**Hand-over after the customer visit: window cleaning robot**

The customer moulds and assembles small household appliances. They want a robot that clings to a window pane, drives itself over it and wipes it, for people in flats who cannot safely reach the outside of their glass. They plan 50,000 a year and want a factory cost of no more than 65 euros, without the adapter. Their tool budget does not stretch to left-hand and right-hand versions of the same part. Their line staff drive screws well but cannot set gears.

The panes are single or double glazed, can be reached from one side only, and some have no frame. The smallest is 0.4 m square, and the robot must turn on the spot in it. It must wipe right up to a frame; an unwiped corner of up to 40 mm along each edge is accepted. It should travel at 100 mm/s or more, straight up too, and stay where it stands on an upright pane when its drive is unpowered. Users spray the glass first, so damp must be kept off the electrics.

It has to work behind roller shutters, so it may stand no more than 115 mm off the glass. The mass target is 1.2 kg. Users lift it on and off with one wet hand, and take the cloth off for washing without tools.

Power comes from the customer's present adapter: 24 V, 3.75 A, with a 5.5 x 2.5 mm barrel plug. The robot may draw 72 W at most. If the mains fail, it must hold on for 20 minutes. Their safety rope is 4 mm thick, and its fixing on the robot must take a 500 N pull from a fall.

# The design

**One suction, shared between grip and wiping**

The robot must hang, climb and wipe with one holding force. Magnets need a partner on the far side of the glass, which nobody can reach, so it is suction. Two spinning round pads could walk over the pane, but a 120 mm disc leaves 60 mm unwiped along each edge of a corner, and 40 mm is allowed. I choose a square body with a square cloth and two rubber tracks.

The smallest pane sets the size. A 240 mm square with 11 mm corner radii sweeps a 330 mm circle. At 280 mm it would sweep 387 mm and leave 6.5 mm a side in a 400 mm pane, too little for a robot that steers by its tracks.

If the cloth were fixed to the body, its thickness would decide how much load the tracks get, and a swollen cloth would lift them off. So the cloth sits on a floating pad frame that can move 4 mm out and 1 mm in. A silicone rolling diaphragm joins it to the chassis and encloses about 199 cm². At 2.8 kPa that gives 56 N; four pad springs take back 7 N, so the tracks press with about 49 N. I estimate another 18 N on the cloth and 11 N of drag.

My tally of the pieces comes to 1.36 kg, so I use 13 N of weight. Climbing takes 13 + 11 = 24 N, which needs a friction of 0.5. The worst climb, at 0.35 N m a track, takes 34 N; on the 46 N left when the fan is cut back, that needs 0.74. I expect 0.9 from EPDM on damp glass, to be tested. Tracks suit this better than wheels: each has a flat run of 55 x 16 mm on the pane.

The chassis is PC-ABS with a 2 mm floor. Two ribs, 18 mm tall, carry the suction load across to the track units.

**A gear train beside a pulley that sits almost on the floor**

Each track carries half the 24 N at a pitch radius of 20.7 mm: 0.25 N m, and I allow up to 0.35 for the worst climb. The pulley axis is 23 mm above the glass, only 8 mm above the chassis floor. A 27.7 mm motor on that axis would reach down to 9 mm and hang through the floor, and so would a worm wheel. I therefore put the wheel higher up and let a 15-tooth pinion on its shaft drive 55 teeth inside the pulley. With a single-start worm and 32 teeth, the ratio is 32 x 55/15 = 117.

The 65 euro aim decides the motor: a brushed 385 of 8 mN m with a Hall encoder, not a brushless one. At 40% efficiency it gives 0.008 x 117 x 0.4 = 0.37 N m. At 120 mm/s it turns at 6,500 of its 9,000 rpm. The worm is not sure to lock when greased. Parked, the weight asks 6.7 N x 0.0207 m / 117 = 1.2 mN m at the motor even without friction, and the motor's detent is 2 mN m, so I add no brake.

The worm is brass and runs in two 683 ball bearings of its own. A slotted coupling drives it, so thrust never reaches the motor. The wheel is acetal. The pinion is sintered stainless, with shifted teeth so that 15 of them are not undercut. Its hardened shaft runs in bronze bushes. The pulley's 4 mm axle is held at both ends of a 20 mm bay. At the peak it sees 63 N of belt pull and preload, 58 N from the pinion and up to 25 N from the glass; even if all three pointed one way, 146 N would bend it to about 116 MPa.

Carrier and gear cover are moulded in PA6-GF30, and the moulding fixes every gear centre, so nobody sets a mesh. The same unit, turned half a turn, serves both sides; grips, grilles and duct floors follow the same rule. That spares the handed tools.

**Fan, damp air and a handle in the same ridge**

A 74 mm shrouded impeller at 21,000 rpm has a tip speed of 81.4 m/s. With a pressure coefficient of 0.4, 1.2 x 81.4² x 0.4 gives about 3.2 kPa, which leaves the controller room to hold 2.8. The bought brushless motor takes 55 W and stands upright in the middle, its top at 71 mm. A bail handle over it would need 2 mm of cover, 30 mm for fingers and a 15 mm bar: 118 mm, over the limit. Instead the ridge that covers the motor is the handle, with finger hollows 73 mm apart.

The damp exhaust leaves by two stacks and closed ducts to vents in the ridge's ends. The motor is cooled by clean air from inside the cover. Suction pulls the stacks slightly away from the ducts, by an estimated half millimetre, so the gaskets are thick, soft sponge.

At this volume the large shells are injection moulded. The cover is ABS and needs two slides for the grip openings; ribs and bosses are drafted. The motor bracket and rope strap are stamped, the worm, shaft and rope pin are turned, and the foams are die-cut.

**Rope, edges, battery and leads**

The rope passes straight down through a stainless eye with a 5 mm bore. A 1.2 mm stainless strap runs from the eye through the belt loop to a steel pin and a screw on the chassis floor. Beside the eye, 3 x 1.2 mm of steel carries 500 N at 139 MPa. A moulded peg of 5.6 mm would be pressed by the strap with 500 / (5.6 x 1.2) = 74 MPa, more than PC-ABS bears. So the pin is stainless, 6 mm thick, and sits 8.8 mm deep in a boss. The pull at its top makes the peak pressure there 4.4 times the mean: 500 / (6 x 8.8) x 4.4 = 42 MPa, against some 50 at which PC-ABS yields. The boss itself bends to about 22 MPa at its foot. That is for the pin alone; the screw shares the load.

A laser sensor looks down through each corner foot, to find the edge of frameless glass. That costs the cloth its corner tips.

The 14.8 V, 1.0 Ah pack lies opposite the main board. On battery the tracks stop and the fan drops to about 2 kPa at an estimated 28 W, though the fan laws give 55 x (2 / 2.8)^1.5 = 33 W. The 2 kPa still press the tracks with 33 N.

Leads cross the fan roof in combs. Those to the cover have service loops, so it can stand beside the chassis while it is plugged in. The pad has no electrics, so no cable crosses a moving joint.

**Putting it together and getting back in**

Track units, fan and pad are built on the bench, where the rope's pin is also pressed into the chassis. The diaphragm is clamped into the pad frame by a welded rim ring. The pad then goes to the chassis and is held by fourteen clamp-ring screws and four stop screws, all driven from inside. Next come the track units, rope strap and eye, sensors, fan, battery and main board. The cover closes with four screws from below, and the cloth presses onto eight hook-and-loop strips. The only adjustment is the idler: push it out with 20 N and tighten its screw. The pulley flanges are welded on after the belt, so a worn belt is replaced together with its pulleys.

**Against the brief**

- Volume of 50,000: not shown. The forming processes suit it, but cycle times and capacity are still to be worked out, and the impeller needs a balancing station that the maker must add or buy in.
- Cost: not costed, so the 65 euros stay open until the parts list is priced, before tools are ordered. Brushed track motors and shared parts serve it.
- No handed tools, no gear setting: met.
- One-sided holding and frameless edges: to be tested on wet glass.
- Turning in a 0.4 m pane: met for room, 330 mm. The torque it takes, against the belts' scrub and the cloth's drag, has yet to be calculated.
- Wiping: to be tested along a frame. An overlocked outer hem would stand 0.7 mm off the glass and leave the last 3 mm to the spread of the pile. So the cloth's outer edge, 0.4 mm beyond the body, is cut and sealed by ultrasound: the polyester pile reaches out to the narrow fused rim, and the cloth is no thicker under the pad. Whether the pile spreads over that rim, and how the edge lasts in the wash, is to be tested too. The corner is met: it stays unwiped for about 33 mm along each edge.
- Speed: met by calculation, 120 mm/s, for a climb at 0.25 N m. The worst climb takes 0.35 of 0.37 N m, which rests on the 40% efficiency, so that is to be tested; below 37% it needs a stronger motor.
- Parking with the drive unpowered: met, 1.2 of 2 mN m, while the fan runs.
- Damp kept off the electrics: to be tested, above all at the switch and socket, which have no seals in the model yet, at the duct gaskets and at the buzzer's holes. These would be open above the status board, so a waterproof acoustic membrane of 14 mm is glued behind them; it mutes the buzzer a little. It is PET film, which is easier to glue than the usual porous PTFE. The status window's seat makes a step inside the cover, and the holes keep far enough away for the membrane to end about 1 mm short of it.
- Height: met for the robot itself, 98.6 mm on the glass and 102.6 mm with the pad hanging. The adapter's plug stands up from its socket at 52 mm, which leaves 63 mm for the plug and the bend of its cable: to be tested.
- Mass: missed, about 1.36 kg against 1.2. The two track units, some 380 g, are the place to save. But 160 g is 42% of them and I see no cheap way to it, so I ask the customer: may the robot weigh 1.36 kg?
- One-hand lift: to be tested with a wet hand. The grip is 73 mm across, but the hollows are only about 7 mm deep.
- Cloth change without tools: met, it peels off its hook-and-loop strips.
- Adapter plug: met, the socket is 5.5 x 2.5 mm and rated 5 A against 3.75 A.
- 72 W: to be tested. Fan 55, tracks 13 and logic 1.5 make about 70 W. With both track motors at their rated 0.4 A it would be 76 W, and charging would add 6 W. So the controller pauses the charger while the tracks drive, and in a hard climb it takes 4 W off the fan. I estimate that this leaves 2.66 kPa, which presses the tracks with 46 N instead of 49. With both track motors at their 0.85 A limit it would be 97 W, so the controller must also cap the total, which the design doesn't include so far.
- 20 minutes on battery: to be tested. I estimate 26 minutes new and 21 on a worn pack, but at 33 W it would be 22 and 18, and the pack would have to grow. Either way it needs a full charge, and the charger rests while the tracks drive, so the controller starts the tracks only when the pack is full.
- Rope fixing, 500 N: to be tested. The strap's steel has margin, 139 of the 205 MPa at which 304 yields. The pin's boss has little, 42 of some 50 MPa if the screw takes no share, and the stress of the pin's press fit must be added before release, so both the pin's hold in the chassis and the rope's wear on the eye need a drop test.

design.py (build123d, millimetres) builds the pieces and their assembly, and ends with product, the parts list, where each made piece names the folder of its shop programs. Its other words: bodies: what moves as one, the first standing still; joins: how the copies of a body hold; joints: a tree, each at 0 in the pose drawn; holds_by: the pair that keeps a setting, or hand, or load; lifted: off the floor for this move; stops: copies that meet at the end of a range; couples: gears, screws, belts and cables; rolls: how it runs on the floor; springs: their two ends; cables: drawn only; order: each copy with the way it comes from, and how far; show: about six seconds of the product at work; along: threaded on before the wire is fixed; bends: pressed aside as the other moves; yearly: how many are made in a year; spec: the ratings, loads, sizes and flows of such a product; drives: what moves each axis. Part 1 of 3:

FILE: design.py
"""Tracked window cleaning robot. x is the direction of travel, z points away from the glass."""
import math
from functools import cache

from build123d import *


def four(x, y):
    return [(x, y), (-x, y), (-x, -y), (x, -y)]


# ---- Body
HALF = 120
CORNER_R = 11
WALL = 2
DRAFT = 0.6  # ribs, bosses and bores
CLOTH_T = 5  # also the underside of the pad frame
FOOT_Z = 1
FRAME_TOP = 12
CHASSIS_Z = 13
FLOOR_Z = CHASSIS_Z + WALL
SEAM_Z = 19  # between chassis and cover
TONGUE_H = 1.5

# ---- Thread-forming screws: diameter, length, head diameter, head height, pilot, clearance, boss
BIG = dict(d=2.9, length=9.5, head=5.5, high=2.4, pilot=2.3, clear=3.3, boss=6)
SMALL = dict(d=2.2, length=8, head=4.2, high=1.8, pilot=1.75, clear=2.6, boss=4.6)

# ---- Cover
LIP_Z, LIP_ARCH, SHOULDER_Z, SHOULDER_IN, SIDE_DRAFT = 22.3, 2.7, 25, 2.7, 4  # lip and shoulder at the corners; both arch toward the middle of each side
DECK_R, DECK_TOP = 360, 63
BEVEL_Z, BEVEL_X, BEVEL_Y, BEVEL_BOW_R, BEVEL_RUN, BEVEL_CORNER_R = 45, 112, 121, 820, 0.7, 8.5
RIDGE_STEP = 15
RIDGE_RISE = (35.4, 34.3, 31.3, 26.5, 20.5, 13.8, 7.1, 1.3, -2.5)  # above the deck, from the middle outward
RIDGE_FOOT, RIDGE_CREST, RIDGE_FLARE_R = 47, 31.5, 290  # half widths at the waist
VENT_Y, VENT_HALF, VENT_BACK_RUN, VENT_SIDE_RUN, VENT_RIM_R, VENT_FLOOR_R = 78, 26.5, 0.35, 0.2, 2.5, 1.5
GRILLE_HALF, GRILLE_Y0, GRILLE_Y1, GRILLE_Y2, GRILLE_TOP = 24.5, 74, 86.5, 91, 70
DUCT_Z, DUCT_T, DUCT_HALF, DUCT_Y0, DUCT_STOP_Y, GRILLE_SCREWS = 60, 1.5, 20.5, 30.6, 39, [(-24.5, 61), (24.5, 61)]
GRIP_Z0, GRIP_Z1, GRIP_TIP_Z, GRIP_HALF0, GRIP_HALF1 = 60.6, 79.2, 70.3, 50.8, 58
GRIP_EAR_Z, GRIP_SCREWS = 70, [(25, -28), (25, 28)]
BADGE_D, BADGE_RECESS_D, BADGE_Z = 37, 44, 94.7
SPRUE_HOLE_D = 6  # the cover is filled from its middle, and the sprue drilled out under the badge
WINDOW_AT, WINDOW_SIZE, WINDOW_T = (-80.3, 35.2), (47.5, 19), 1.2
BUZZER_AT, MEMBRANE_D, MEMBRANE_T = (-80.3, 15), 14, 0.3  # the membrane keeps clear of the step that the window's seat makes inside
PANEL_X, PANEL_W, PANEL_Y0, PANEL_Y1, PANEL_DEPTH = 89.5, 15.4, -99.6, -65.5, 1.8
SWITCH_Y, SOCKET_Y = -74.8, -91.8
ROPE_SLOT_W, ROPE_SLOT_Z, ROPE_SLOT_BACK = 10.4, 29.5, -110
LABEL_Y, LABEL_SIZE = -61, (51, 15)
COVER_POSTS, COVER_POST_Z = [(x, y) for x in (-107.5, 107.5) for y in (-84, 84)], 28
STATUS_AT, STATUS_SIZE, STATUS_Z, STATUS_SCREWS = (-80, 27.5), (52, 36), 37.5, [(-21, -12.5), (21, -12.5)]
BOARD_T = 1.6
STATUS_LEAD = (22, -1)

# ---- Floating pad
FLOAT_UP, FLOAT_DOWN = CHASSIS_Z - FRAME_TOP, 4
PLATE_Z = CLOTH_T + WALL
NOTCH_X, NOTCH_Y = 50.3, 83.5
FOOT_END, FOOT_DIAGONAL, FOOT_PROUD = 99.5, 215, 0.8  # the foot's inner edge lies on x + y = FOOT_DIAGONAL
INTAKE_D, INTAKE_PITCH, INTAKE_COUNT = 2.8, 7, (9, 6)
CLOTH_OPENING, HEM_W = (138, 92), 3
STRIP_SIZE, STRIP_T, STRIP_WALL = (52, 12), 1, 1.3  # low-profile hook-and-loop tape, 2 thick when closed
STRIPS = [(x, y, 90) for x, y in four(106, 45)] + [(x, y, 0) for x, y in four(31, 56)]
GUIDES, GUIDE_D, SLEEVE_TOP = four(76, 100), 6.4, 27
SPRING_D, SPRING_WIRE, SPRING_TOP = 10, 0.6, 23
# The diaphragm's places are insets from the middle of its bead
SEAL_HALF, SEAL_R = (79.5, 73.5), 25
BEAD_W, BEAD_SQUEEZE, GROOVE_W, GROOVE_Z, RIM_WALL, RIM_IN, RIM_Z, RIM_TOP = 1.2, 0.5, 1.8, 8, 1.4, 2.1, 10.4, 11.9
FOLD_AT, FOLD_R, FOLD_T, FLANGE_IN, FLANGE_RUBBER = 5.3, 2.9, 0.5, 17.5, 1
CLAMP_OUT, CLAMP_Z, CLAMP_BEAD, CLAMP_POST_D, CLAMP_POST_TOP = 8.6, 9.6, 0.25, 4.5, 17.5
CLAMP_X, CLAMP_Y = (half - 13 for half in SEAL_HALF)
CLAMP_SCREWS = four(CLAMP_X, 16) + four(CLAMP_X, 46) + four(36, CLAMP_Y) + [(0, CLAMP_Y), (0, -CLAMP_Y)]
SPINE_X, SPINE_TOP = 57.2, 33  # two deep ribs that carry the suction to the tracks

# ---- Tracks. A track unit's own y is the height above the glass; its z runs inboard from the carrier's outer face.
TRACK_Y, BELT_W, BELT_R = 96, 16, 23
BELT_PITCH, PULLEY_TEETH, BELT_TEETH = 5, 26, 48  # T5
PULLEY_X = (BELT_TEETH - PULLEY_TEETH) * BELT_PITCH / 4
PITCH_R = PULLEY_TEETH * BELT_PITCH / (2 * math.pi)
LAND_R = PITCH_R - 0.5
CORD_D, CORD_PITCH, CORDS = 0.6, 4, 4
FLANGE_R, FLANGE_T, BELT_PLAY = 21.8, 1.2, 0.4
PULLEY_W = BELT_W + BELT_PLAY + 2 * FLANGE_T
HUB_PROUD, END_PLAY = 0.45, 0.3  # the hubs take the side thrust, so that the flanges touch nothing
BAY_W = PULLEY_W + 2 * HUB_PROUD + END_PLAY
CARRIER_Y = TRACK_Y - BAY_W / 2
UNIT_Z, HOOD_R, HOOD_T, HOOD_DRAFT = 17.5, 26, 1.8, 0.75
UNIT_SCREW_X, OUTER_SCREW_Y, INNER_SCREW_Y = 42, 111.5, 79
AXLE_D, AXLE_L, AXLE_DEPTH, PULLEY_PLAY = 4, 28, 6.2, 0.1
SLEEVE_D, TENSION_TRAVEL = 6, 1  # the idler's sleeve is clamped in slots, this far either way
NUT_FLATS, NUT_H, WASHER_T = 5.5, 4, 0.5  # ISO 10511 and ISO 7089 M3
RING_MODULE, RING_TEETH, PINION_TEETH, PINION_W, PINION_ANGLE = 0.6, 55, 15, 6.2, 144
RING_SHIFT = 0.5  # profile shift of pinion and ring, in modules
WORM_MODULE, WHEEL_TEETH, WHEEL_W, WHEEL_BACKLASH, WORM_D, WORM_PLANE = 0.6, 32, 6, 0.1, 8, 16.5
WORM_L, WORM_NECK_D, WORM_SHOULDER, WORM_NOSE, WORM_TAIL = 10, 4, 6.5, 9.7, 16.1  # from the thread's middle
BEARING_BORE, BEARING_D, BEARING_W, BEARING_LIP_D = 3, 7, 3, 5.8  # 683; the lip touches its outer ring only
TANG_T, TANG_L, COUPLING_D, COUPLING_L, COUPLING_FROM = 1.6, 3.7, 6.5, 12.5, 3.7  # from the motor's face
WORM_LEAD, WORM_TIP_D, WORM_ROOT_D, WORM_GAP = math.pi * WORM_MODULE, WORM_D + 2 * WORM_MODULE, WORM_D - 2.5 * WORM_MODULE, 0.4
LEAD_ANGLE = math.degrees(math.atan(WORM_MODULE / WORM_D))
WORM_PHASE = WORM_LEAD * ((90 - PINION_ANGLE) * WHEEL_TEETH / 360 - 0.75) % WORM_LEAD  # a gap of the worm faces the wheel's top tooth
RING_OFFSET = RING_MODULE * (RING_TEETH - PINION_TEETH) / 2
SHAFT_AT = (PULLEY_X + RING_OFFSET * math.cos(math.radians(PINION_ANGLE)), BELT_R + RING_OFFSET * math.sin(math.radians(PINION_ANGLE)))
WORM_Z = SHAFT_AT[1] + (WORM_MODULE * WHEEL_TEETH + WORM_D) / 2
CASE_HALF, CASE_TOP, CASE_WALL, CASE_DEPTH, CASE_EAR = 12.2, 50.8, 1.6, 29.5, 2.5  # it is split through the worm's axis
CASE_SCREWS, BRACKET_SCREWS = [(13, 53.4), (32.6, 33)], [(-17.5, 24.5), (-35.5, 24.5)]
BRACKET_T, BRACKET_X, BRACKET_Z, BRACKET_FOOT = 1.5, -11, 10, (19, 29.5, -38.6)
BRACKET_PLATE = (2.8, 28.5, 51.5)  # from, to along z, and its top
TONGUE_W, TONGUE_TIP = 6, 0.2  # the bracket's tongue sits in the carrier and lines the motor up with the worm
MOTOR_D, MOTOR_L, MOTOR_BOSS_D, MOTOR_SCREW_SPAN, MOTOR_SHAFT_D, MOTOR_SHAFT_L, MOTOR_FLAT = 27.7, 37.8, 10, 16, 2.3, 12, 0.85  # 385 can
BUSH_SEAT, SMALL_BUSH_SEAT = 6, CASE_DEPTH - 2.5
SHAFT_D, JOURNAL_D, SHAFT_FLAT, CLIP_GROOVE = 3.96, 2.96, 1.5, (2.3, 0.65)
SHAFT_FROM, SHAFT_STEP, SHAFT_CLIP, SHAFT_TO, WHEEL_FROM, WHEEL_TO = -0.3 - PINION_W, 25.3, CASE_DEPTH + 0.2, 32, 8.3, 24.9

# ---- Fan
INLET_D, NECK_WALL, NECK_TOP, EYE_GAP, EYE_WALL, EYE_Z = 28, 1.5, 20.5, 0.5, 1.4, 16.5  # the impeller's eye runs in a groove of the chassis
IMPELLER_D, BLADES, SHROUD_Z, BACK_Z, DISC_T, WELD_DEPTH, TRIM_RIM = 74, 9, 21.5, 32, 1.5, 0.5, (3, 1)
HUB_D, HUB_L, FAN_SHAFT_D, FAN_SHAFT_FLAT = 8.5, 8, 4, 1.5
HUB_Z = BACK_Z + TRIM_RIM[1] - HUB_L
HOUSING_R, RING_TOP, HOUSING_Z, HOUSING_FLANGE, FAN_MOTOR_Z = 44, 22, 23, 2.4, 37
VOLUTE_R, VOLUTE_OFFSET, VOLUTE_END, STACK_R, STACK_W = 40.5, 1.9, 118, 38.4, 7
FAN_SCREWS, FAN_MOTOR_SCREWS, COOLING_HOLES = four(36.5, 36.5), [(0, -12.5), (0, 12.5)], four(9, 5)
FAN_MOTOR_D, FAN_MOTOR_L, FAN_BOSS_D = 36, 34, 13
GASKET_T, GASKET_R = 1.5, 47.8
DUCT_GASKET_T, DUCT_GASKET_W, DUCT_GASKET_IN, DUCT_SQUEEZE = 6, 6, 0.3, 2.3
STACK_TOP = DUCT_Z - DUCT_T - DUCT_GASKET_T + DUCT_SQUEEZE

# ---- Safety rope: one straight way from the cover's slot to the underside, lined by a steel eye that a strap ties to the chassis' floor
ROPE_AT, ROPE_D = (0, -112.6), 5
ROPE_EYE_D, ROPE_EYE_Z, ROPE_STRAP_Z, ROPE_STRAP_W, ROPE_STRAP_T = 6.5, 15, 22.8, 9.6, 1.2
ROPE_SCREW, ROPE_PIN, ROPE_PIN_D, ROPE_PIN_L = (0, -80), (0, -72), 6, 10
ROPE_PIN_Z = ROPE_STRAP_Z + ROPE_STRAP_T - ROPE_PIN_L  # its top is flush with the strap, which slides in over it

# ---- Cable guides
LANES = {"underside": (20.6, 2.4), "edge": (24.2, 2), "left track": (28.3, 3), "battery 1": (-27.6, 1.5), "battery 2": (-24.6, 1.5), "battery 3": (-21.6, 1.5)}  # y and cable, over the fan's roof
COMB_X, COMB_Z, COMB_TOP = 24, 38.5, 44
FORK_X, FORK_YS, EDGE_FORK, FORK_Z = -62, (-68, -8, 40, 68), (101, -68), 32
CROSSING_Z = SPINE_TOP + 2  # two edge sensors' leads pass over the spine and under the status board

# ---- Sensors, battery and boards
EDGE_AT, EDGE_SCREW, EDGE_Z = 111, 103, 21.6
FUNNEL_AT, FUNNEL_D, FUNNEL_Z = 110, 13, 9.4
UNDER_WINDOW_AT, UNDER_WINDOW = (-17.4, -112.1), (25, 8)
UNDER_AT, UNDER_SIZE, UNDER_Z, UNDER_SCREW, UNDER_LEAD = (-21.4, -113), (31.4, 7), 21.3, (-12.2, 0), (11.4, 0)
BATTERY_AT, BATTERY_SIZE, BATTERY_PAD_T = (-88, -30), (34, 65, 20), 2
STRAP_SPAN, STRAP_Z = 45, 26
MAIN_AT, MAIN_SIZE, MAIN_Z = (85.5, 4), (53, 122), 24
MAIN_SCREWS = [(x, y) for x in (-22.5, 22.5) for y in (-57, -6, 57)]
PRESSURE_AT, TUBE_R, TUBE_TOP = (-17.5, 8), 8, 38
NIPPLE_AT = (MAIN_AT[0] + PRESSURE_AT[0] - 2 * TUBE_R, MAIN_AT[1] + PRESSURE_AT[1])
# JST series: pitch, length beyond the pins' span, the header's two sides, its height, height when mated
SERIES = {"VH": (3.96, 3.9, (-4.8, 3.7), 9.4, 16.5), "PH": (2, 3.9, (-2.8, 1.7), 6, 8)}
# Sockets on the main board: series, ways, x, y, angle
SOCKETS = {"supply": ("VH", 2, 0.5, -53, 0), "switch": ("PH", 2, -12.5, -55, 0), "fan": ("VH", 4, -20, -17.7, 90), "battery": ("VH", 3, -20, -38, 90),
           "left track": ("PH", 6, -3, 12, 0), "right track": ("PH", 6, -3, -2, 0), "status": ("PH", 8, -22.5, 33, 90), "underside": ("PH", 5, -15.5, 33, 90),
           "edge 1": ("PH", 3, 13.8, 55, 0), "edge 2": ("PH", 3, -4.6, 55, 0), "edge 3": ("PH", 3, -13.8, 55, 0), "edge 4": ("PH", 3, 4.6, 55, 0)}


# ---------------------------------------------------------------- shared features
def slope(degrees):
    return math.tan(math.radians(degrees))


def level(z):
    return Plane.XY.offset(z)


def polar(r, degrees):
    return r * math.cos(math.radians(degrees)), r * math.sin(math.radians(degrees))


def shifted(spots, by):
    return [(x + by[0], y + by[1]) for x, y in spots]


def pegs(spots, d, root, tip, draft=DRAFT):
    """Round bosses, or the core pins of holes: d across at the tip, wider toward the root."""
    way = 1 if tip > root else -1
    wide = d / 2 + abs(tip - root) * slope(draft)
    places = [Plane((x, y, root), z_dir=(0, 0, way)) for x, y in spots]
    return [Solid.make_cone(wide, d / 2, abs(tip - root), p) if draft else Solid.make_cylinder(d / 2, abs(tip - root), p) for p in places]


def holes(spots, d, z0, z1):
    return pegs(spots, d, z0, z1, 0)


def rib(a, b, thick, root, tip, draft=DRAFT):
    """A drafted wall from a to b, as thick as given at its tip."""
    more = 2 * abs(tip - root) * slope(draft)
    middle, way = (Vector(a) + Vector(b)) / 2, Vector(b) - Vector(a)
    ends = [Plane((middle.X, middle.Y, z), x_dir=way, z_dir=(0, 0, 1)) * Wire.make_rect(way.length + k, thick + k) for z, k in ((root, more), (tip, 0))]
    return Solid.make_loft(ends, ruled=True)


def along_x(x0, x1, y, z, d):
    return Solid.make_cylinder(d / 2, abs(x1 - x0), Plane((min(x0, x1), y, z), z_dir=(1, 0, 0)))


def block(x0, x1, y0, y1, z0, z1):
    return Solid.make_box(x1 - x0, y1 - y0, z1 - z0, Plane((x0, y0, z0)))


def drafted(outline, rows):
    """A body through outline(inset) at each (z, inset) of rows."""
    return Solid.make_loft([outline(inset).face().outer_wire().moved(Pos(0, 0, z)) for z, inset in rows], ruled=True)


def body_outline(inset):
    with BuildSketch() as outline:
        RectangleRounded(2 * (HALF - inset), 2 * (HALF - inset), CORNER_R - min(inset, 6))
    return outline.sketch


def turned(shape, angles=(0, 180)):
    return [shape.rotate(Axis.Z, a) for a in angles]


def oblong(at, width, height, radius):
    """The outline function of a rounded rectangle."""
    def outline(inset):
        with BuildSketch() as sketch:
            with Locations(at):
                RectangleRounded(width - 2 * inset, height - 2 * inset, radius - inset)
        return sketch.sketch
    return outline


def lean(z0, z1, inset=0, draft=DRAFT):
    """Rows for a body that narrows by its draft from z0 to z1."""
    return [(z0, inset), (z1, inset + abs(z1 - z0) * slope(draft))]


def wall_round(outline, outer, inner, root, tip):
    """A drafted wall between two insets of an outline, which hold at its tip."""
    more = abs(tip - root) * slope(DRAFT)
    return drafted(outline, [(root, outer - more), (tip, outer)]).cut(drafted(outline, [(root, inner + more), (tip, inner)]))


def cable_slot(at, d, floor, top, angle=0):
    """A notch with a round floor, for a cable that runs along x or at an angle to it."""
    with BuildPart() as slot:
        with BuildSketch(Plane.YZ):
            with Locations((0, top)):
                SlotOverall(2 * (top - floor), d + 0.1, rotation=90)
        extrude(amount=2, both=True)
    return slot.part.moved(Location((*at, 0), angle))


def gear_outline(module, teeth, addendum, dedendum, thinner, shift=0):
    """Involute teeth of 20 degrees, the first on +x. thinner is the backlash taken off each tooth; heights and shift are in modules."""
    pitch, thick = module * teeth / 2, module * (math.pi / 2 + 2 * shift * slope(20)) - thinner
    tip, root = pitch + (shift + addendum) * module, pitch + (shift - dedendum) * module
    base = pitch * math.cos(math.radians(20))
    involute = lambda r: math.tan(math.acos(base / r)) - math.acos(base / r)
    half = lambda r: math.degrees(thick / (2 * pitch) + involute(pitch) - involute(max(r, base)))
    start = max(root, base)
    flank = (start, (start + tip) / 2, tip)
    edges = []
    for k in range(teeth):
        a = k * 360 / teeth
        edges += [Edge.make_three_point_arc(*[polar(r, a + s * half(r)) for r in flank]) for s in (-1, 1)]
        edges += [Edge.make_three_point_arc(*[polar(tip, a + s * half(tip)) for s in (-1, 0, 1)])]
        edges += [Edge.make_three_point_arc(polar(root, a + half(root)), polar(root, a + 180 / teeth), polar(root, a + 360 / teeth - half(root)))]
        if start > root:
            edges += [Edge.make_line(polar(root, a + s * half(root)), polar(start, a + s * half(root))) for s in (-1, 1)]
    return Face(Wire(edges))


def flatted_bore(d, flat):
    with BuildSketch() as bore:
        Circle(d / 2)
        with Locations((flat, 0)):
            Rectangle(d, d, align=(Align.MIN, Align.CENTER), mode=Mode.SUBTRACT)
    return bore.sketch


def revolved(points):
    """A solid of revolution about z from its (r, z) corners."""
    return Solid.revolve(Face(Wire.make_polygon([(r, 0, z) for r, z in points])), 360, Axis.Z)


# ---------------------------------------------------------------- cover and what it carries
def deck_z(x, depth=0):
    return DECK_TOP - DECK_R + math.sqrt((DECK_R - depth) ** 2 - x * x)


def deck(depth):
    """All that lies deeper than depth under the arched deck."""
    return Solid.make_cylinder(DECK_R - depth, 4 * HALF, Plane((0, -2 * HALF, DECK_TOP - DECK_R), x_dir=(0, 0, -1), z_dir=(0, 1, 0)))


def flare(y):
    return y * y / (2 * RIDGE_FLARE_R)


def ridge_section(k, depth):
    """Deck, foot blend, flank, crest blend and crown at station k."""
    y, n = k * RIDGE_STEP, abs(k)
    rise = RIDGE_RISE[n]
    fall = (RIDGE_RISE[min(n + 1, len(RIDGE_RISE) - 1)] - RIDGE_RISE[abs(n - 1)]) / (2 * RIDGE_STEP)
    lean = math.atan2(rise, RIDGE_FOOT - RIDGE_CREST)
    foot, crest = (x + flare(y) - depth * math.tan(lean / 2) for x in (RIDGE_FOOT, RIDGE_CREST))
    on_deck = lambda x: Vector(x, y, deck_z(x, depth))
    on_crown = lambda x: Vector(x, y, deck_z(x) + rise - depth * math.hypot(1, fall))
    foot_blend, crest_blend = 1.2 + (y / 55) ** 2 + depth / 2, 5.5 - depth / 2
    up = (on_crown(crest) - on_deck(foot)).normalized()
    edge = HALF + 5
    runs = [[Vector(edge, y, 0), on_deck(edge)],
            [on_deck(edge), on_deck((edge + foot) / 2), on_deck(foot + foot_blend)],
            [on_deck(foot + foot_blend), on_deck(foot), on_deck(foot) + up * foot_blend],
            [on_deck(foot) + up * foot_blend, on_crown(crest) - up * crest_blend],
            [on_crown(crest) - up * crest_blend, on_crown(crest), on_crown(crest - crest_blend)]]
    with BuildLine() as section:
        for side in (1, -1):
            for curve, run in zip((Line, ThreePointArc, Bezier, Line, Bezier), runs):
                curve(*[(side * p.X, p.Y, p.Z) for p in run])
        ThreePointArc(on_crown(crest - crest_blend), on_crown(0), on_crown(crest_blend - crest))
        Line((-edge, y, 0), (edge, y, 0))
    return section.wire()


@cache
def ridge(depth):
    last = len(RIDGE_RISE) - 1
    return Solid.make_loft([ridge_section(k, depth) for k in range(-last, last + 1)])


def bevel_outline(inset):
    """The bevel round the deck: straight along the low sides, bowed where the deck arches."""
    x = BEVEL_X - inset
    y = BEVEL_Y - inset
    end = y - x * x / (2 * BEVEL_BOW_R)
    with BuildSketch() as outline:
        with BuildLine():
            for s in (1, -1):
                ThreePointArc((s * x, s * end), (0, s * y), (-s * x, s * end))
                Line((-s * x, s * end), (-s * x, -s * end))
        make_face()
        fillet(outline.vertices(), BEVEL_CORNER_R)
    return outline.sketch


def shoulder_outline(inset):
    """Bowed on all four sides, so that the shoulder's slope meets the lip in an arch."""
    corner, middle = HALF - 0.5 - inset, HALF + LIP_ARCH - inset
    with BuildSketch() as outline:
        with BuildLine():
            for a in (0, 90, 180, 270):
                ThreePointArc(polar(corner * math.sqrt(2), a - 45), polar(middle, a), polar(corner * math.sqrt(2), a + 45))
        make_face()
        fillet(outline.vertices(), CORNER_R - inset)
    return outline.sketch


def vent_walls(depth):
    sections = []
    for z in (DECK_TOP - 12, DECK_TOP + 27):
        back = VENT_Y - (z - DECK_TOP) * VENT_BACK_RUN - depth * math.hypot(1, VENT_BACK_RUN)
        half = VENT_HALF + (z - DECK_TOP) * VENT_SIDE_RUN + depth
        with BuildSketch(level(z)) as section:
            Polygon((-half, back), (half, back), (half + 5, back + 65), (-half - 5, back + 65), align=None)
            fillet(section.vertices().group_by(Axis.Y)[0], 6 + depth)
        sections.append(section.sketch)
    with BuildPart() as walls:
        loft(sections, ruled=True)
    return walls.part


def vent_pocket(depth):
    with BuildPart() as pocket:
        add(vent_walls(depth))
        add(deck(depth), mode=Mode.SUBTRACT)
        floor = min(pocket.faces(), key=lambda f: f.center().Z)
        fillet(floor.edges().sort_by(Axis.Y)[:-1], VENT_FLOOR_R + depth)
    return pocket.part


def vented_ridge(depth):
    """The ridge with a pocket in each end; on the skin, the pockets' rims are rounded."""
    in_pocket = lambda e: VENT_Y - 8 < abs(e.position_at(0.5).Y) < BEVEL_Y - 9 and abs(e.position_at(0.5).X) < VENT_HALF + 7
    with BuildPart() as floor:
        add(block(-VENT_HALF - 11, VENT_HALF + 11, VENT_Y - 13, HALF - 0.1, BEVEL_Z, GRILLE_TOP))
        add(deck(depth), mode=Mode.INTERSECT)
    with BuildPart() as vented:
        add(ridge(depth))
        add(turned(vent_pocket(depth) if depth else vent_walls(0)), mode=Mode.SUBTRACT)
        if not depth:
            fillet(max(vented.faces(), key=lambda f: f.center().Z).edges().filter_by(in_pocket), VENT_RIM_R)
            add(turned(floor.part))
            fillet([e for e in vented.edges().filter_by(in_pocket) if abs(e.position_at(0.5).Z - deck_z(e.position_at(0.5).X)) < 0.01], VENT_FLOOR_R)
    return vented.part


def panel_plane():
    """The floor of the recess for switch and socket, parallel to the deck."""
    tilt = math.asin(PANEL_X / DECK_R)
    return Plane((PANEL_X, 0, deck_z(PANEL_X)), x_dir=(math.cos(tilt), 0, -math.sin(tilt)), z_dir=(math.sin(tilt), 0, math.cos(tilt))).offset(-PANEL_DEPTH)


def panel_outline(inset):
    with BuildSketch() as outline:
        r = PANEL_W / 2 - inset
        with BuildLine():
            FilletPolyline((r, PANEL_Y0 + PANEL_W / 2), (r, PANEL_Y1 - inset), (-r, PANEL_Y1 - inset), (-r, PANEL_Y0 + PANEL_W / 2), radius=2 - inset)
            ThreePointArc((-r, PANEL_Y0 + PANEL_W / 2), (0, PANEL_Y0 + inset), (r, PANEL_Y0 + PANEL_W / 2))
        make_face()
    return outline.sketch


def window_outline(inset):
    with BuildSketch() as outline:
        with Locations(WINDOW_AT):
            RectangleRounded(WINDOW_SIZE[0] - 2 * inset, WINDOW_SIZE[1] - 2 * inset, max(2 - inset, 1))
    return outline.sketch


def rope_slot_outline(inset):
    with BuildSketch() as outline:
        with Locations((0, ROPE_SLOT_BACK - 15)):
            SlotOverall(30 - 2 * inset, ROPE_SLOT_W - 2 * inset, rotation=90)
    return outline.sketch


@cache
def cover_form(depth):
    """The cover as one solid, at a depth under its skin."""
    low = SEAM_Z - depth
    with BuildPart() as form:
        add(drafted(body_outline, [(low, depth), (SHOULDER_Z + LIP_ARCH + 0.5, depth + 0.12)]))
        add(drafted(shoulder_outline, [(z, z - LIP_Z + depth * math.sqrt(2)) for z in (SEAM_Z - 3, SHOULDER_Z + LIP_ARCH + 1)]), mode=Mode.INTERSECT)
        add(drafted(body_outline, [(z, SHOULDER_IN + depth + (z - SHOULDER_Z) * slope(SIDE_DRAFT)) for z in (low, 105)]))
        add(drafted(bevel_outline, [(z, (z - BEVEL_Z) * BEVEL_RUN + depth * math.hypot(1, BEVEL_RUN)) for z in (10, 102)]), mode=Mode.INTERSECT)
        add(vented_ridge(depth), mode=Mode.INTERSECT)
        recesses = pegs([(0, 0)], BADGE_RECESS_D - 4.5 + depth, BADGE_Z + 8, BADGE_Z - depth, 40)
        recesses += [panel_plane() * drafted(panel_outline, [(-depth, -0.7 * depth), (5, -1.8 - 1.06 * depth)])]
        recesses += [drafted(window_outline, [(40, -0.4 - depth), (70, -0.9 - depth)]).cut(deck(WINDOW_T + 0.1 + depth))]
        recesses += [drafted(rope_slot_outline, [(ROPE_SLOT_Z - depth, -0.76 * depth), (70, -0.42 - 0.76 * depth)])]
        add(recesses, mode=Mode.SUBTRACT)
    return form.part


def grip_outline(inset):
    """Seen along x; the sketch's x is the robot's y."""
    with BuildSketch() as outline:
        with BuildLine():
            low, tip = GRIP_Z0 + inset, (GRIP_HALF1 - 1.6 * inset, GRIP_TIP_Z - 0.6 * inset)
            Polyline(tip, (GRIP_HALF0 - 0.5 * inset, low), (0.5 * inset - GRIP_HALF0, low), (-tip[0], tip[1]))
            ThreePointArc((-tip[0], tip[1]), (0, GRIP_Z1 - inset), tip)
        make_face()
        fillet(outline.vertices().group_by(Axis.Y)[-1], 3 - inset)
    return outline.sketch


def grip_opening(inset=0):
    return Plane.YZ * drafted(grip_outline, [(28, inset + 0.2), (66, inset - 0.2)])


def grille_outline(inset):
    half = GRILLE_HALF - inset
    with BuildSketch() as outline:
        with BuildLine():
            Polyline((half, GRILLE_Y1 - inset), (half, GRILLE_Y0 + inset), (-half, GRILLE_Y0 + inset), (-half, GRILLE_Y1 - inset))
            ThreePointArc((-half, GRILLE_Y1 - inset), (0, GRILLE_Y2 - inset), (half, GRILLE_Y1 - inset))
        make_face()
        fillet(outline.vertices(), 4 - inset)
    return outline.sketch


def duct_outline(inset):
    end = GRILLE_Y0 + 8
    return oblong((0, (DUCT_Y0 + end) / 2), 2 * DUCT_HALF, end - DUCT_Y0, 5)(inset)


def panel_cut_outs():
    """Square to the panel: for a 15 x 10.5 rocker switch, and for an M12 barrel socket with the flats that keep it from turning."""
    with BuildPart() as cut_outs:
        with BuildSketch(panel_plane().offset(0.5)):
            with Locations((0, SOCKET_Y)):
                Circle(DC_PANEL_SOCKET_NECK / 2 + 0.05)
                Rectangle(DC_PANEL_SOCKET_FLATS + 0.1, PANEL_W, mode=Mode.INTERSECT)
            with Locations((0, SWITCH_Y)):
                Rectangle(ROCKER_SWITCH_CUT_W, ROCKER_SWITCH_CUT_L + 0.2)
        extrude(amount=-WALL - 1)
    return cut_outs.part


def cover_bosses():
    """Screw bosses under the cover: (places, screw, underside, how far up they reach)."""
    return [(COVER_POSTS, BIG, COVER_POST_Z, 48), (shifted(STATUS_SCREWS, STATUS_AT), SMALL, STATUS_Z + BOARD_T, 60),
            (four(*GRIP_SCREWS[1]), SMALL, GRIP_EAR_Z, 96), (four(*GRILLE_SCREWS[1]), SMALL, DUCT_Z + DUCT_T, 88)]


def make_cover():
    with BuildPart() as bosses:
        for spots, screw, under, top in cover_bosses():
            add(pegs(spots, screw["boss"], top, under))
        add([rib((x, y), (math.copysign(HALF - 4, x), y), 1, 48, COVER_POST_Z + 2) for x, y in COVER_POSTS])
        add([rib((-x, y), (x, y), 1, 98, GRIP_EAR_Z + 1) for x, y in GRIP_SCREWS])  # these take the hand's squeeze from grip to grip
        add(turned(rib((-5, DUCT_STOP_Y), (5, DUCT_STOP_Y), 1, 96, GRILLE_TOP + 0.1)))  # these back the ducts against their gaskets
        for spots, screw, under, top in cover_bosses():
            add(pegs(spots, screw["pilot"] - 0.15, under, under + (12 if screw is BIG else screw["length"] - 0.5)), mode=Mode.SUBTRACT)
    with BuildPart() as room:
        add(cover_form(WALL))
        add(drafted(body_outline, [(SEAM_Z - 1, 1), (SEAM_Z + TONGUE_H + 0.2, 1.05)]))  # rebate for the chassis' tongue
        add(bosses.part, mode=Mode.SUBTRACT)
    with BuildPart() as cover:
        add(cover_form(0))
        add(room.part, mode=Mode.SUBTRACT)
        openings = turned(grip_opening()) + turned(drafted(grille_outline, [(56, -0.15), (GRILLE_TOP + 0.1, 0)]))
        openings += turned(drafted(duct_outline, [(56, -0.3), (GRILLE_TOP + 0.1, -0.15)]))
        openings += [drafted(window_outline, [(40, 2.7), (64, 2.4)])]
        openings += holes([BUZZER_AT], 1.9, 46, 58)
        for r, start in ((2.7, 22.5), (4.6, 0)):
            openings += holes(shifted([polar(r, start + 45 * k) for k in range(8)], BUZZER_AT), 1.2, 46, 58)
        openings += holes([ROPE_AT], ROPE_EYE_D + 0.2, ROPE_SLOT_Z - 3, ROPE_SLOT_Z + 0.1) + holes([(0, 0)], SPRUE_HOLE_D, BADGE_Z - WALL - 1, BADGE_Z + 1)
        add(openings + [panel_cut_outs()], mode=Mode.SUBTRACT)
    return cover.part


def scoop(more):
    """The finger hollow of a grip: rows of y, height of its middle, depth from the ridge's foot, half height."""
    rows = [(0, 69.2, 10.5, 7.2), (16, 69, 10.6, 7), (30, 68.2, 10.6, 6.2), (40, 67.2, 10.2, 5.2), (45, 66.8, 9, 4.4), (48, 66.6, 6.4, 3.2), (49.5, 66.6, 2.5, 1.2)]
    sections = []
    for y, z, deep, high in [(-r[0], *r[1:]) for r in rows[:0:-1]] + rows:
        y += math.copysign(more * (y / rows[-1][0]) ** 2, y)
        sections.append(Wire([Edge.make_ellipse(deep + more, high + more, Plane((RIDGE_FOOT + flare(y), y, z), x_dir=(1, 0, 0), z_dir=(0, 1, 0)))]))
    return Solid.make_loft(sections)


def grip_back():
    with BuildPart() as back:
        add(scoop(1.5))
        for x, y in GRIP_SCREWS:
            add(Plane.YZ * rib((y - 3.5, GRIP_EAR_Z - 0.95), (y + 3.5, GRIP_EAR_Z - 0.95), 1.6, RIDGE_FOOT - 6, x - 3, 0.5))
    return back.part


def make_grip():
    with BuildPart() as room:
        add(ridge(WALL))
        add(grip_back(), mode=Mode.SUBTRACT)
    with BuildPart() as grip:
        add(Plane.YZ * drafted(grip_outline, [(15, 0.45), (66, -0.1)]))
        add(ridge(0), mode=Mode.INTERSECT)
        add(room.part, mode=Mode.SUBTRACT)
        add(scoop(0), mode=Mode.SUBTRACT)
        with BuildSketch(level(GRIP_EAR_Z - 3)):
            with Locations([(x - 3, y) for x, y in GRIP_SCREWS]):
                SlotCenterToCenter(6, SMALL["clear"])
        extrude(amount=4, mode=Mode.SUBTRACT)
    return grip.part


def duct_ears():
    with BuildSketch() as ears:
        SlotCenterToCenter(2 * GRILLE_SCREWS[1][0], 6.4)
        with Locations([(x, 0) for x, _ in GRILLE_SCREWS]):
            Circle(SMALL["clear"] / 2, mode=Mode.SUBTRACT)
    return ears.sketch.moved(Pos(0, GRILLE_SCREWS[1][1]))


def make_vent_grille():
    """A bezel flush with the vent pocket."""
    with BuildPart() as grille:
        add([drafted(outline, lean(DUCT_Z, GRILLE_TOP, 0.05)) for outline in (grille_outline, duct_outline)])
        add(vent_pocket(-0.3), mode=Mode.SUBTRACT)
        with BuildSketch(level(DUCT_Z)):
            add(duct_ears())
        extrude(amount=DUCT_T)
        add([drafted(grille_outline, lean(DUCT_Z, GRILLE_TOP, 1.95)), drafted(duct_outline, lean(DUCT_Z, GRILLE_TOP - DUCT_T, DUCT_T + 0.05))], mode=Mode.SUBTRACT)
    return grille.part


def make_duct_floor():
    with BuildPart() as floor:
        add(rib((-GRILLE_HALF, VENT_Y + 1.8), (GRILLE_HALF, VENT_Y + 1.8), 1.2, DUCT_Z - 0.1, DECK_TOP - 1.2))
        with BuildSketch(Plane.YZ):
            Polygon((VENT_Y + 5.5, DUCT_Z), (GRILLE_Y2, DUCT_Z), (GRILLE_Y2, DUCT_Z + 2), align=None)
        extrude(amount=GRILLE_HALF, both=True)
        add(drafted(grille_outline, lean(DUCT_Z - 0.1, GRILLE_TOP, 2.15)), mode=Mode.INTERSECT)
        with BuildSketch(level(DUCT_Z)):
            add([grille_outline(0.05), duct_outline(-0.9), duct_ears(), stack_outline(DUCT_GASKET_IN - DUCT_GASKET_W)])
            add(stack_outline(0), mode=Mode.SUBTRACT)
        extrude(amount=-DUCT_T)
    return floor.part


def make_duct_gasket():  # adhesive foam
    """Soft EPDM sponge, about 5 kPa as squeezed. It follows the stack when the suction draws the chassis' middle away from the cover."""
    with BuildPart() as gasket:
        with BuildSketch():
            add(stack_outline(DUCT_GASKET_IN - DUCT_GASKET_W))
            add(stack_outline(DUCT_GASKET_IN), mode=Mode.SUBTRACT)
        extrude(amount=DUCT_GASKET_T)
    return gasket.part


def make_badge():
    r = BADGE_D / 2
    with BuildPart() as badge:
        with BuildSketch(Plane.XZ):
            with BuildLine():
                Polyline((1, 2.5), (0, 2.5), (0, 3.9), (1, 3.9))
                TangentArc((1, 3.9), (r - 1, 2.9), tangent=(1, 0))
                TangentArc((r - 1, 2.9), (r - 0.05, 1.9), tangent=(1, -0.11))
                Polyline((r - 0.05, 1.9), (r, 0), (r - 2.5, 0), (r - 2.6, 1.6))
                TangentArc((1, 2.5), (r - 2.6, 1.6), tangent=(1, 0))
            make_face()
        revolve()
    return badge.part


def make_status_window():
    with BuildPart() as window:
        add(drafted(window_outline, [(40, -0.1), (64, 0.2)]))
        add(deck(0.05), mode=Mode.INTERSECT)
        add(deck(WINDOW_T + 0.05), mode=Mode.SUBTRACT)
    return window.part


def make_buzzer_membrane():
    """It is glued under the deck, behind the buzzer's holes."""
    with BuildPart() as membrane:
        add(holes([BUZZER_AT], MEMBRANE_D, 46, 58))
        add(deck(WALL + 0.05), mode=Mode.INTERSECT)
        add(deck(WALL + 0.05 + MEMBRANE_T), mode=Mode.SUBTRACT)
    return membrane.part


def make_label():
    with BuildPart() as label:
        with BuildSketch(level(70)):
            with Locations((0, LABEL_Y)):
                RectangleRounded(*LABEL_SIZE, 2.5)
        extrude(amount=25)
        add(ridge(-0.22), mode=Mode.INTERSECT)
        add(ridge(-0.02), mode=Mode.SUBTRACT)
    return label.part


# ---------------------------------------------------------------- chassis
def unit_screws():
    return four(UNIT_SCREW_X, OUTER_SCREW_Y) + four(UNIT_SCREW_X, INNER_SCREW_Y)


def strap_screws():
    return shifted([(-STRAP_SPAN / 2, 0), (STRAP_SPAN / 2, 0)], BATTERY_AT)


def well_outline():
    near, far = CARRIER_Y - 1.2, CARRIER_Y + BAY_W + 0.3
    return oblong((0, (near + far) / 2), 2 * (PULLEY_X + HOOD_R), far - near, 1.5)


def under_window_outline(inset):
    with BuildSketch() as outline:
        with Locations(UNDER_WINDOW_AT):
            SlotOverall(UNDER_WINDOW[0] - 2 * inset, UNDER_WINDOW[1] - 2 * inset)
    return outline.sketch


def chassis_pockets(more=0):
    """The hollows that open toward the glass."""
    under = CHASSIS_Z - 0.5
    pockets = pegs(COVER_POSTS, BIG["head"] + 0.7 + more, under, COVER_POST_Z - WALL + more)
    pockets += pegs(unit_screws(), BIG["head"] + 0.5 + more, under, UNIT_Z - WALL + more)
    pockets += pegs(GUIDES, SPRING_D + 1 + more, under, SPRING_TOP + more)
    pockets += pegs(CLAMP_SCREWS, CLAMP_POST_D + 0.6 + more, under, CLAMP_POST_TOP + more)
    return pockets


def chassis_ribs():
    """Ribs that stiffen the floor against the vacuum, and the battery's cradle."""
    edge, ring, top = HALF - 1.6, HOUSING_R + 1, SEAM_Z - 0.5
    ribs = [rib((-edge, y), (edge, y), 1.1, FLOOR_Z - 0.2, UNIT_Z - 0.3) for y in (-68, 68)]
    for x in (-SPINE_X, SPINE_X):
        ribs += [rib((x, -edge), (x, edge), 1.1, FLOOR_Z - 0.2, top), rib((x, -OUTER_SCREW_Y - 1), (x, OUTER_SCREW_Y + 1), 1.1, FLOOR_Z - 0.2, SPINE_TOP)]
    ribs += [rib((x + math.copysign(3.8, x), y), (math.copysign(SPINE_X, x), y), 1.2, FLOOR_Z - 0.2, 24) for x, y in unit_screws()]
    ribs += [rib((x, y), (math.copysign(SPINE_X, x), y), 1.2, FLOOR_Z - 0.2, RING_TOP - 0.5) for x, y in FAN_SCREWS + [(ring, 0), (-ring, 0)]]
    ribs += [rib((0, ROPE_AT[1] - 3), (0, -edge), 4, FLOOR_Z - 0.2, SEAM_Z + 1.3), rib(ROPE_SCREW, (0, -CLAMP_Y - 3), 1.8, FLOOR_Z - 0.2, CLAMP_POST_TOP + WALL - 0.2)]  # the rope's eye and strap pull on these
    ribs += [rib(ROPE_SCREW, ROPE_PIN, 4, FLOOR_Z - 0.2, ROPE_STRAP_Z - 0.2)]
    ribs += [rib((-SPINE_X, y), (FORK_X - 2.6, y), 1.1, FLOOR_Z - 0.2, FORK_Z + 2.5) for y in FORK_YS] + [rib(*shifted([(-2.6, 0), (2.6, 0)], EDGE_FORK), 1.1, FLOOR_Z - 0.2, FORK_Z + 2.5)]  # forks for the edge sensors' leads
    ribs += [rib((0, s * ring), (0, s * (CARRIER_Y - 2)), 1.1, FLOOR_Z - 0.2, UNIT_Z - 0.4) for s in (-1, 1)]
    ribs += [rib((x0, y), (x1, y), 1.1, FLOOR_Z - 0.2, top - 0.3) for x0, x1, y in ((SPINE_X, edge, 0), (SPINE_X, edge, -FAN_SCREWS[0][1]), (SPINE_X, edge, FAN_SCREWS[0][1]), (-SPINE_X, -edge, FAN_SCREWS[0][1]))]
    ribs += [rib((x + math.copysign(6.5, x), y), (math.copysign(edge, x), y - math.copysign(8, y)), 1.1, FLOOR_Z - 0.2, top - 0.3) for x, y in GUIDES]
    (x, y), (wide, long, _) = BATTERY_AT, BATTERY_SIZE
    for s in (-1, 1):
        ribs += [rib((x - 12, y + s * (long / 2 + 1.1)), (x + 12, y + s * (long / 2 + 1.1)), 1.2, FLOOR_Z - 0.2, 24)]
        ribs += [rib((x + s * (wide / 2 + 1.1), y + k * 21), (x + s * (wide / 2 + 1.1), y + k * 30), 1.2, FLOOR_Z - 0.2, 24) for k in (-1, 1)]
    return ribs


def funnel(more=0):
    """From the mouth in a corner foot up to the edge sensor's barrel."""
    mouth = Wire.make_circle(FUNNEL_D / 2 - 1 + more, Plane((FUNNEL_AT, FUNNEL_AT, FUNNEL_Z)))
    return Solid.make_loft([mouth, Wire.make_circle(3.6 + more, Plane((EDGE_AT, EDGE_AT, FLOOR_Z)))], ruled=True)


def rope_mouth():
    """The way for the rope through the floor, with its rounded mouth and the seat of the eye."""
    r, seat, blend = ROPE_D / 2, (ROPE_EYE_D - 0.06) / 2, 1.2
    with BuildPart() as way:
        with BuildSketch(Plane.XZ):
            with BuildLine():
                Polyline((r, CHASSIS_Z + blend), (r, ROPE_EYE_Z), (seat, ROPE_EYE_Z), (seat, ROPE_STRAP_Z - 0.3), (seat + 0.2, ROPE_STRAP_Z), (0, ROPE_STRAP_Z), (0, CHASSIS_Z), (r + blend, CHASSIS_Z))
                TangentArc((r + blend, CHASSIS_Z), (r, CHASSIS_Z + blend), tangent=(-1, 0))
            make_face()
        revolve()
    return way.part.moved(Pos(*ROPE_AT))


def make_chassis():
    root, groove = FLOOR_Z - 0.5, INLET_D + 2 * (NECK_WALL + 2 * EYE_GAP + EYE_WALL)
    posts = [(shifted(MAIN_SCREWS, MAIN_AT), SMALL, MAIN_Z), (strap_screws(), SMALL, STRAP_Z), (four(EDGE_SCREW, EDGE_SCREW), SMALL, EDGE_Z),
             (shifted([UNDER_SCREW], UNDER_AT), SMALL, UNDER_Z), (FAN_SCREWS, BIG, HOUSING_Z), ([ROPE_SCREW], BIG, ROPE_STRAP_Z)]
    with BuildPart() as chassis:
        add(drafted(body_outline, [(CHASSIS_Z, 1.3), (CHASSIS_Z + 1.2, 0.3), (SEAM_Z, 0)]))
        add(drafted(body_outline, [(SEAM_Z, 1.15), (SEAM_Z + TONGUE_H, 1.25)]))
        add(drafted(body_outline, [(FLOOR_Z, 2.35), (SEAM_Z + TONGUE_H, 2.2)]), mode=Mode.SUBTRACT)
        add(turned(drafted(well_outline(), [(root, -1.6), (UNIT_Z, -1.5)])) + pegs(unit_screws(), 9, root, UNIT_Z))
        add(pegs([(0, 0)], 2 * HOUSING_R + 4.4, root, RING_TOP))
        add(pegs([(0, 0)], 2 * HOUSING_R, RING_TOP + 0.1, FLOOR_Z), mode=Mode.SUBTRACT)
        add(pegs([(0, 0)], groove + 2 * NECK_WALL, root, NECK_TOP))
        add(pegs([(0, 0)], groove, NECK_TOP + 0.1, FLOOR_Z), mode=Mode.SUBTRACT)
        bosses = pegs([(0, 0)], INLET_D + 2 * NECK_WALL, root, NECK_TOP) + pegs([NIPPLE_AT], 3, root, 21)
        bosses += pegs(COVER_POSTS, 9.4, root, COVER_POST_Z) + pegs(CLAMP_SCREWS, 8.1, root, CLAMP_POST_TOP + WALL)
        bosses += pegs(GUIDES, SPRING_D + 4.4, root, SPRING_TOP + 1.8) + pegs(GUIDES, 10, root, SLEEVE_TOP)
        bosses += pegs(four(EDGE_AT, EDGE_AT), 10, root, 20) + pegs(four(FUNNEL_AT, FUNNEL_AT), FUNNEL_D, root, FUNNEL_Z)
        bosses += pegs([ROPE_AT], ROPE_EYE_D + 2.6, root, ROPE_STRAP_Z) + pegs([ROPE_PIN], ROPE_PIN_D + 3.4, root, ROPE_STRAP_Z)
        for spots, screw, top in posts:
            bosses += pegs(spots, screw["boss"], root, top)
        add(bosses + chassis_ribs())
        cuts = chassis_pockets() + turned(drafted(well_outline(), [(CHASSIS_Z - 0.1, 0.1), (UNIT_Z + 0.1, 0)]))
        cuts += holes(unit_screws(), BIG["clear"], CHASSIS_Z, UNIT_Z + 1) + holes(COVER_POSTS, BIG["clear"] + 0.3, CHASSIS_Z, COVER_POST_Z + 1)
        cuts += pegs(GUIDES, GUIDE_D + 0.8, SLEEVE_TOP + 0.1, SPRING_TOP - 0.1)
        cuts += holes(CLAMP_SCREWS, SMALL["clear"] + 0.2, CLAMP_POST_TOP, CLAMP_POST_TOP + WALL) + pegs(CLAMP_SCREWS, CLAMP_POST_D + 0.7, CHASSIS_Z, CHASSIS_Z + 0.3, 45)
        cuts += pegs(four(EDGE_AT, EDGE_AT), 7.2, 20.1, FLOOR_Z) + turned(funnel(), (0, 90, 180, 270))
        cuts += [rope_mouth()] + holes([ROPE_PIN], ROPE_PIN_D - 0.04, ROPE_PIN_Z, ROPE_STRAP_Z + 0.1)
        cuts += [cable_slot(at, LANES["edge"][1], FORK_Z - 1.1, FORK_Z + 3, 90) for at in [(FORK_X, y) for y in FORK_YS] + [EDGE_FORK]]
        cuts += pegs([(0, 0)], INLET_D, NECK_TOP + 0.1, CHASSIS_Z - 0.1) + holes([NIPPLE_AT], 1.3, CHASSIS_Z, 21)
        cuts += [drafted(under_window_outline, [(CHASSIS_Z - 0.1, 0), (FLOOR_Z + 0.01, -0.05)])]
        for spots, screw, top in posts:
            cuts += pegs(spots, screw["pilot"] - 0.12, top, max(top - screw["length"], FLOOR_Z - 0.7), 0.8)
        add(cuts, mode=Mode.SUBTRACT)
    return chassis.part


def make_rope_eye():
    """Its mouths are rounded, so that the rope bends over steel and meets no edge."""
    with BuildPart() as eye:
        add(revolved([(ROPE_D / 2, 0), (ROPE_EYE_D / 2, 0), (ROPE_EYE_D / 2, ROPE_SLOT_Z - ROPE_EYE_Z), (ROPE_D / 2, ROPE_SLOT_Z - ROPE_EYE_Z)]))
        rims = eye.edges().filter_by(GeomType.CIRCLE).group_by(SortBy.RADIUS)
        fillet(rims[0], 0.4)
        chamfer(eye.edges().filter_by(GeomType.CIRCLE).group_by(SortBy.RADIUS)[-1], 0.2)
    return eye.part


def make_rope_pin():
    """Pressed into the chassis. Alone, it puts a fall's 500 N on its boss with 42 MPa at most."""
    r = ROPE_PIN_D / 2
    with BuildPart() as pin:
        add(revolved([(0, 0), (r - 0.3, 0), (r, 0.3), (r, ROPE_PIN_L - 0.3), (r - 0.3, ROPE_PIN_L), (0, ROPE_PIN_L)]))
    return pin.part


def rope_strap_holes():
    return [(ROPE_AT, ROPE_EYE_D + 0.1), (ROPE_SCREW, BIG["clear"]), (ROPE_PIN, ROPE_PIN_D + 0.3)]


def make_rope_strap():
    """It runs between the right track's pulleys. A fall's 500 N stresses it to 140 MPa beside the eye."""
    with BuildPart() as strap:
        with BuildSketch():
            SlotCenterPoint((0, (ROPE_AT[1] + ROPE_PIN[1] + 1) / 2), ROPE_AT, ROPE_STRAP_W)
            for at, d in rope_strap_holes():
                with Locations(at):
                    Circle(d / 2, mode=Mode.SUBTRACT)
        extrude(amount=ROPE_STRAP_T)
    return strap.part

def make_under_window():
    with BuildPart() as window:
        add(drafted(under_window_outline, [(CHASSIS_Z + 0.1, 0.08), (FLOOR_Z, 0.03)]))
        with BuildSketch(level(FLOOR_Z)):  # a lip that is glued on the floor
            with Locations(shifted([UNDER_WINDOW_AT], (0, -0.8))):
                RectangleRounded(UNDER_WINDOW[0] - 3, UNDER_WINDOW[1] + 1.2, 1)
        extrude(amount=1.2)
    return window.part


def make_battery_strap():
    top, half = FLOOR_Z + BATTERY_PAD_T * 0.7 + BATTERY_SIZE[2], BATTERY_SIZE[0] / 2 + 0.4
    end, t = STRAP_SPAN / 2 + 3.5, 1.6
    side = [(end, STRAP_Z), (half + 0.2, STRAP_Z), (half, top), (0, top), (0, top + t), (half + t - 0.2, top + t), (half + t + 0.1, STRAP_Z + t), (end, STRAP_Z + t)]
    with BuildPart() as strap:
        with BuildSketch(Plane.XZ):
            Polygon(*side, align=None)
            mirror(about=Plane.YZ)
        extrude(amount=7, both=True)
        add(drafted(oblong((0, 0), 2 * end, 12, 3), lean(STRAP_Z, top + t)), mode=Mode.INTERSECT)
        add(holes([(-STRAP_SPAN / 2, 0), (STRAP_SPAN / 2, 0)], SMALL["clear"], STRAP_Z, STRAP_Z + t), mode=Mode.SUBTRACT)
    return strap.part


def make_battery_pad():  # adhesive foam
    with BuildPart() as pad:
        with BuildSketch():
            RectangleRounded(BATTERY_SIZE[0] - 4, BATTERY_SIZE[1] - 7, 3)
        extrude(amount=BATTERY_PAD_T)
    return pad.part


# ---------------------------------------------------------------- floating pad
def frame_outline(inset):
    with BuildSketch() as outline:
        add(body_outline(FOOT_PROUD + inset))
        with Locations((0, NOTCH_Y + 30), (0, -NOTCH_Y - 30)):
            RectangleRounded(2 * (NOTCH_X + inset), 60 + 2 * inset, 5 + inset, mode=Mode.SUBTRACT)
    return outline.sketch


def foot_outline(inset):
    """The corner foot, with rounded ends."""
    end, cut, far = FOOT_END + inset, FOOT_DIAGONAL + 1.4 * inset, HALF + 2
    with BuildSketch() as outline:
        Polygon((end, far), (end, cut - end), (cut - end, end), (far, end), (far, far), align=None)
        add(body_outline(inset), mode=Mode.INTERSECT)
        fillet([v for v in outline.vertices() if min(v.X, v.Y) < end + 0.1], 2.4)
    return outline.sketch


def pocket_outline(inset):
    """The opening in a foot that the edge sensor looks through."""
    with BuildSketch() as outline:
        add(body_outline(2.8 + inset))
        cut = FOOT_DIAGONAL + 3.2 + 1.4 * inset
        Polygon((cut - HALF, HALF), (HALF, cut - HALF), (HALF, HALF), align=None, mode=Mode.INTERSECT)
        fillet([v for v in outline.vertices() if v.X + v.Y < cut + 0.1], 1.2)
    return outline.sketch


def seal_outline(inset):
    return oblong((0, 0), 2 * SEAL_HALF[0], 2 * SEAL_HALF[1], SEAL_R)(inset)


def strip_places():
    return [Location((x, y, CLOTH_T), angle) for x, y, angle in STRIPS]


def strip_outline(inset):
    return oblong((0, 0), STRIP_SIZE[0] + 1, STRIP_SIZE[1] + 1, 1)(inset)


def frame_pockets(more=0):
    """The hollows that open toward the cloth. The closed tape sinks flush, so the cloth seals on the flat land outside it."""
    recess = drafted(strip_outline, [(-0.1, -more / 2), (2 * STRIP_T + more, 0.05 - more / 2)])
    return [recess.moved(place) for place in strip_places()] + pegs(GUIDES, 3.2 + more, CLOTH_T - 0.1, 19 + more)


def make_pad_frame():
    post_top = SLEEVE_TOP + FLOAT_DOWN
    columns, rows = INTAKE_COUNT
    intake = [p for i in range(1, columns + 1) for j in range(1, rows + 1) if i + j < columns + rows for p in four(i * INTAKE_PITCH, j * INTAKE_PITCH)]
    with BuildPart() as frame:
        add(drafted(frame_outline, [(CLOTH_T, 0.25), (FRAME_TOP, 0.1)]))
        add(turned(drafted(foot_outline, [(FOOT_Z, 0.35), (FRAME_TOP, 0.1)]), (0, 90, 180, 270)))
        add(drafted(frame_outline, [(PLATE_Z, 1.85), (FRAME_TOP, 1.75)]), mode=Mode.SUBTRACT)
        cross = [rib((-x, -y), (x, y), 1.2, CLOTH_T + 0.1, CLOTH_T - 1.6, 20) for x, y in ((CLOTH_OPENING[0] / 2 - 2, 0), (0, CLOTH_OPENING[1] / 2 - 2))]
        root, groove = PLATE_Z - 0.1, GROOVE_W / 2
        seal = [wall_round(seal_outline, -groove - RIM_WALL, -groove, root, RIM_TOP), wall_round(seal_outline, -groove - 0.3, groove + 0.3, root, GROOVE_Z), wall_round(seal_outline, groove, RIM_IN, root, RIM_Z - FOLD_T)]
        steps = [drafted(strip_outline, lean(WALL - 0.1, 2 * STRIP_T + STRIP_WALL, -STRIP_WALL)).moved(place) for place in strip_places()]
        ribs = [rib((x, y), (math.copysign(HALF - 1.8, x), y), 1.1, root, FRAME_TOP - 1.5) for x, y in four(SEAL_HALF[0] + 1.6, 24) + four(SEAL_HALF[0] - 4.6, 66)]
        ribs += [rib((x, y), (x, math.copysign(HALF - 1.8, y)), 1.1, root, FRAME_TOP - 1.7) for x, y in four(92, 24)]
        add(cross + seal + steps + ribs + pegs(GUIDES, GUIDE_D, root, post_top, 0.5))
        cuts = frame_pockets() + holes(intake, INTAKE_D, CLOTH_T, PLATE_Z) + holes(COVER_POSTS, BIG["head"] + 1.5, CLOTH_T, PLATE_Z)
        cuts += pegs(four(UNIT_SCREW_X, INNER_SCREW_Y), BIG["head"] + 0.3, FRAME_TOP, CLOTH_T)  # the track units' inner screws pass here, under the cloth
        cuts += turned(drafted(pocket_outline, lean(PLATE_Z + 0.1, FOOT_Z - 0.1)), (0, 90, 180, 270))
        cuts += pegs(GUIDES, BIG["pilot"] - 0.12, post_top, post_top - BIG["length"] - 0.5, 0.8)
        add(cuts, mode=Mode.SUBTRACT)
    return frame.part


def make_diaphragm():
    """A rolling seal. The rim ring squeezes its bead into the frame's groove, and the clamp ring its flange against the chassis.
    It encloses 200 cm2, so 2.8 kPa puts 50 N on the tracks and leaves about 18 N for the cloth. Its fold resists the pad's whole stroke with under 2 N."""
    x, bead, foot, under = SEAL_HALF[0], BEAD_W / 2, GROOVE_Z - BEAD_SQUEEZE, RIM_Z - FOLD_T
    fold, inside, flange = x - FOLD_AT, FOLD_R - FOLD_T, CHASSIS_Z - FLANGE_RUBBER
    leaves = (fold + math.sqrt(FOLD_R ** 2 - FOLD_T ** 2), under)
    with BuildPart() as diaphragm:
        with BuildSketch(Plane.XZ):
            with BuildLine():
                Polyline(leaves, (x - bead, under), (x - bead, foot), (x + bead, foot), (x + bead, RIM_Z), (fold + inside, RIM_Z))
                ThreePointArc((fold + inside, RIM_Z), (fold, RIM_Z - inside), (fold - inside, RIM_Z))
                Polyline((fold - inside, RIM_Z), (fold - inside, CHASSIS_Z), (x - FLANGE_IN, CHASSIS_Z), (x - FLANGE_IN, flange), (fold - FOLD_R, flange), (fold - FOLD_R, RIM_Z))
                ThreePointArc((fold - FOLD_R, RIM_Z), (fold, RIM_Z - FOLD_R), leaves)
            make_face()
        sweep(path=seal_outline(0).face().outer_wire())
        add(holes(CLAMP_SCREWS, CLAMP_POST_D + 0.2, flange, CHASSIS_Z), mode=Mode.SUBTRACT)
    return diaphragm.part


def make_rim_ring():
    """It is welded ultrasonically inside the frame's outer seal wall, on the bench and in full view, before the pad goes on."""
    with BuildPart() as ring:
        with BuildSketch(level(RIM_Z)):
            add(seal_outline(-GROOVE_W / 2))
            add(seal_outline(RIM_IN), mode=Mode.SUBTRACT)
        extrude(amount=RIM_TOP - RIM_Z)
    return ring.part


def make_clamp_ring():
    """Its posts reach up into the chassis and are screwed from inside, so that pad and seal come off as one."""
    top = CHASSIS_Z - FLANGE_RUBBER
    with BuildPart() as ring:
        with BuildSketch(level(CLAMP_Z)):
            add(seal_outline(CLAMP_OUT))
            add(seal_outline(FLANGE_IN), mode=Mode.SUBTRACT)
        extrude(amount=top - CLAMP_Z)
        with BuildSketch(level(top)):  # a bead on the vacuum's side and a collar round each post squeeze the rubber by a quarter
            add(seal_outline(FLANGE_IN - 1.5))
            add(seal_outline(FLANGE_IN - 0.3), mode=Mode.SUBTRACT)
            with Locations(CLAMP_SCREWS):
                Circle(3.7)
        extrude(amount=CLAMP_BEAD)
        add(pegs(CLAMP_SCREWS, CLAMP_POST_D, top, CLAMP_POST_TOP))  # these set the squeeze
        add(pegs(CLAMP_SCREWS, SMALL["pilot"] - 0.1, CLAMP_POST_TOP, CLAMP_POST_TOP + WALL - SMALL["length"] - 0.7, 0.8), mode=Mode.SUBTRACT)
    return ring.part


def make_pad_spring():
    with BuildPart() as spring:
        with BuildSketch():
            Circle(SPRING_D / 2)
            Circle(SPRING_D / 2 - SPRING_WIRE, mode=Mode.SUBTRACT)
        extrude(amount=SPRING_TOP - PLATE_Z)
    return spring.part
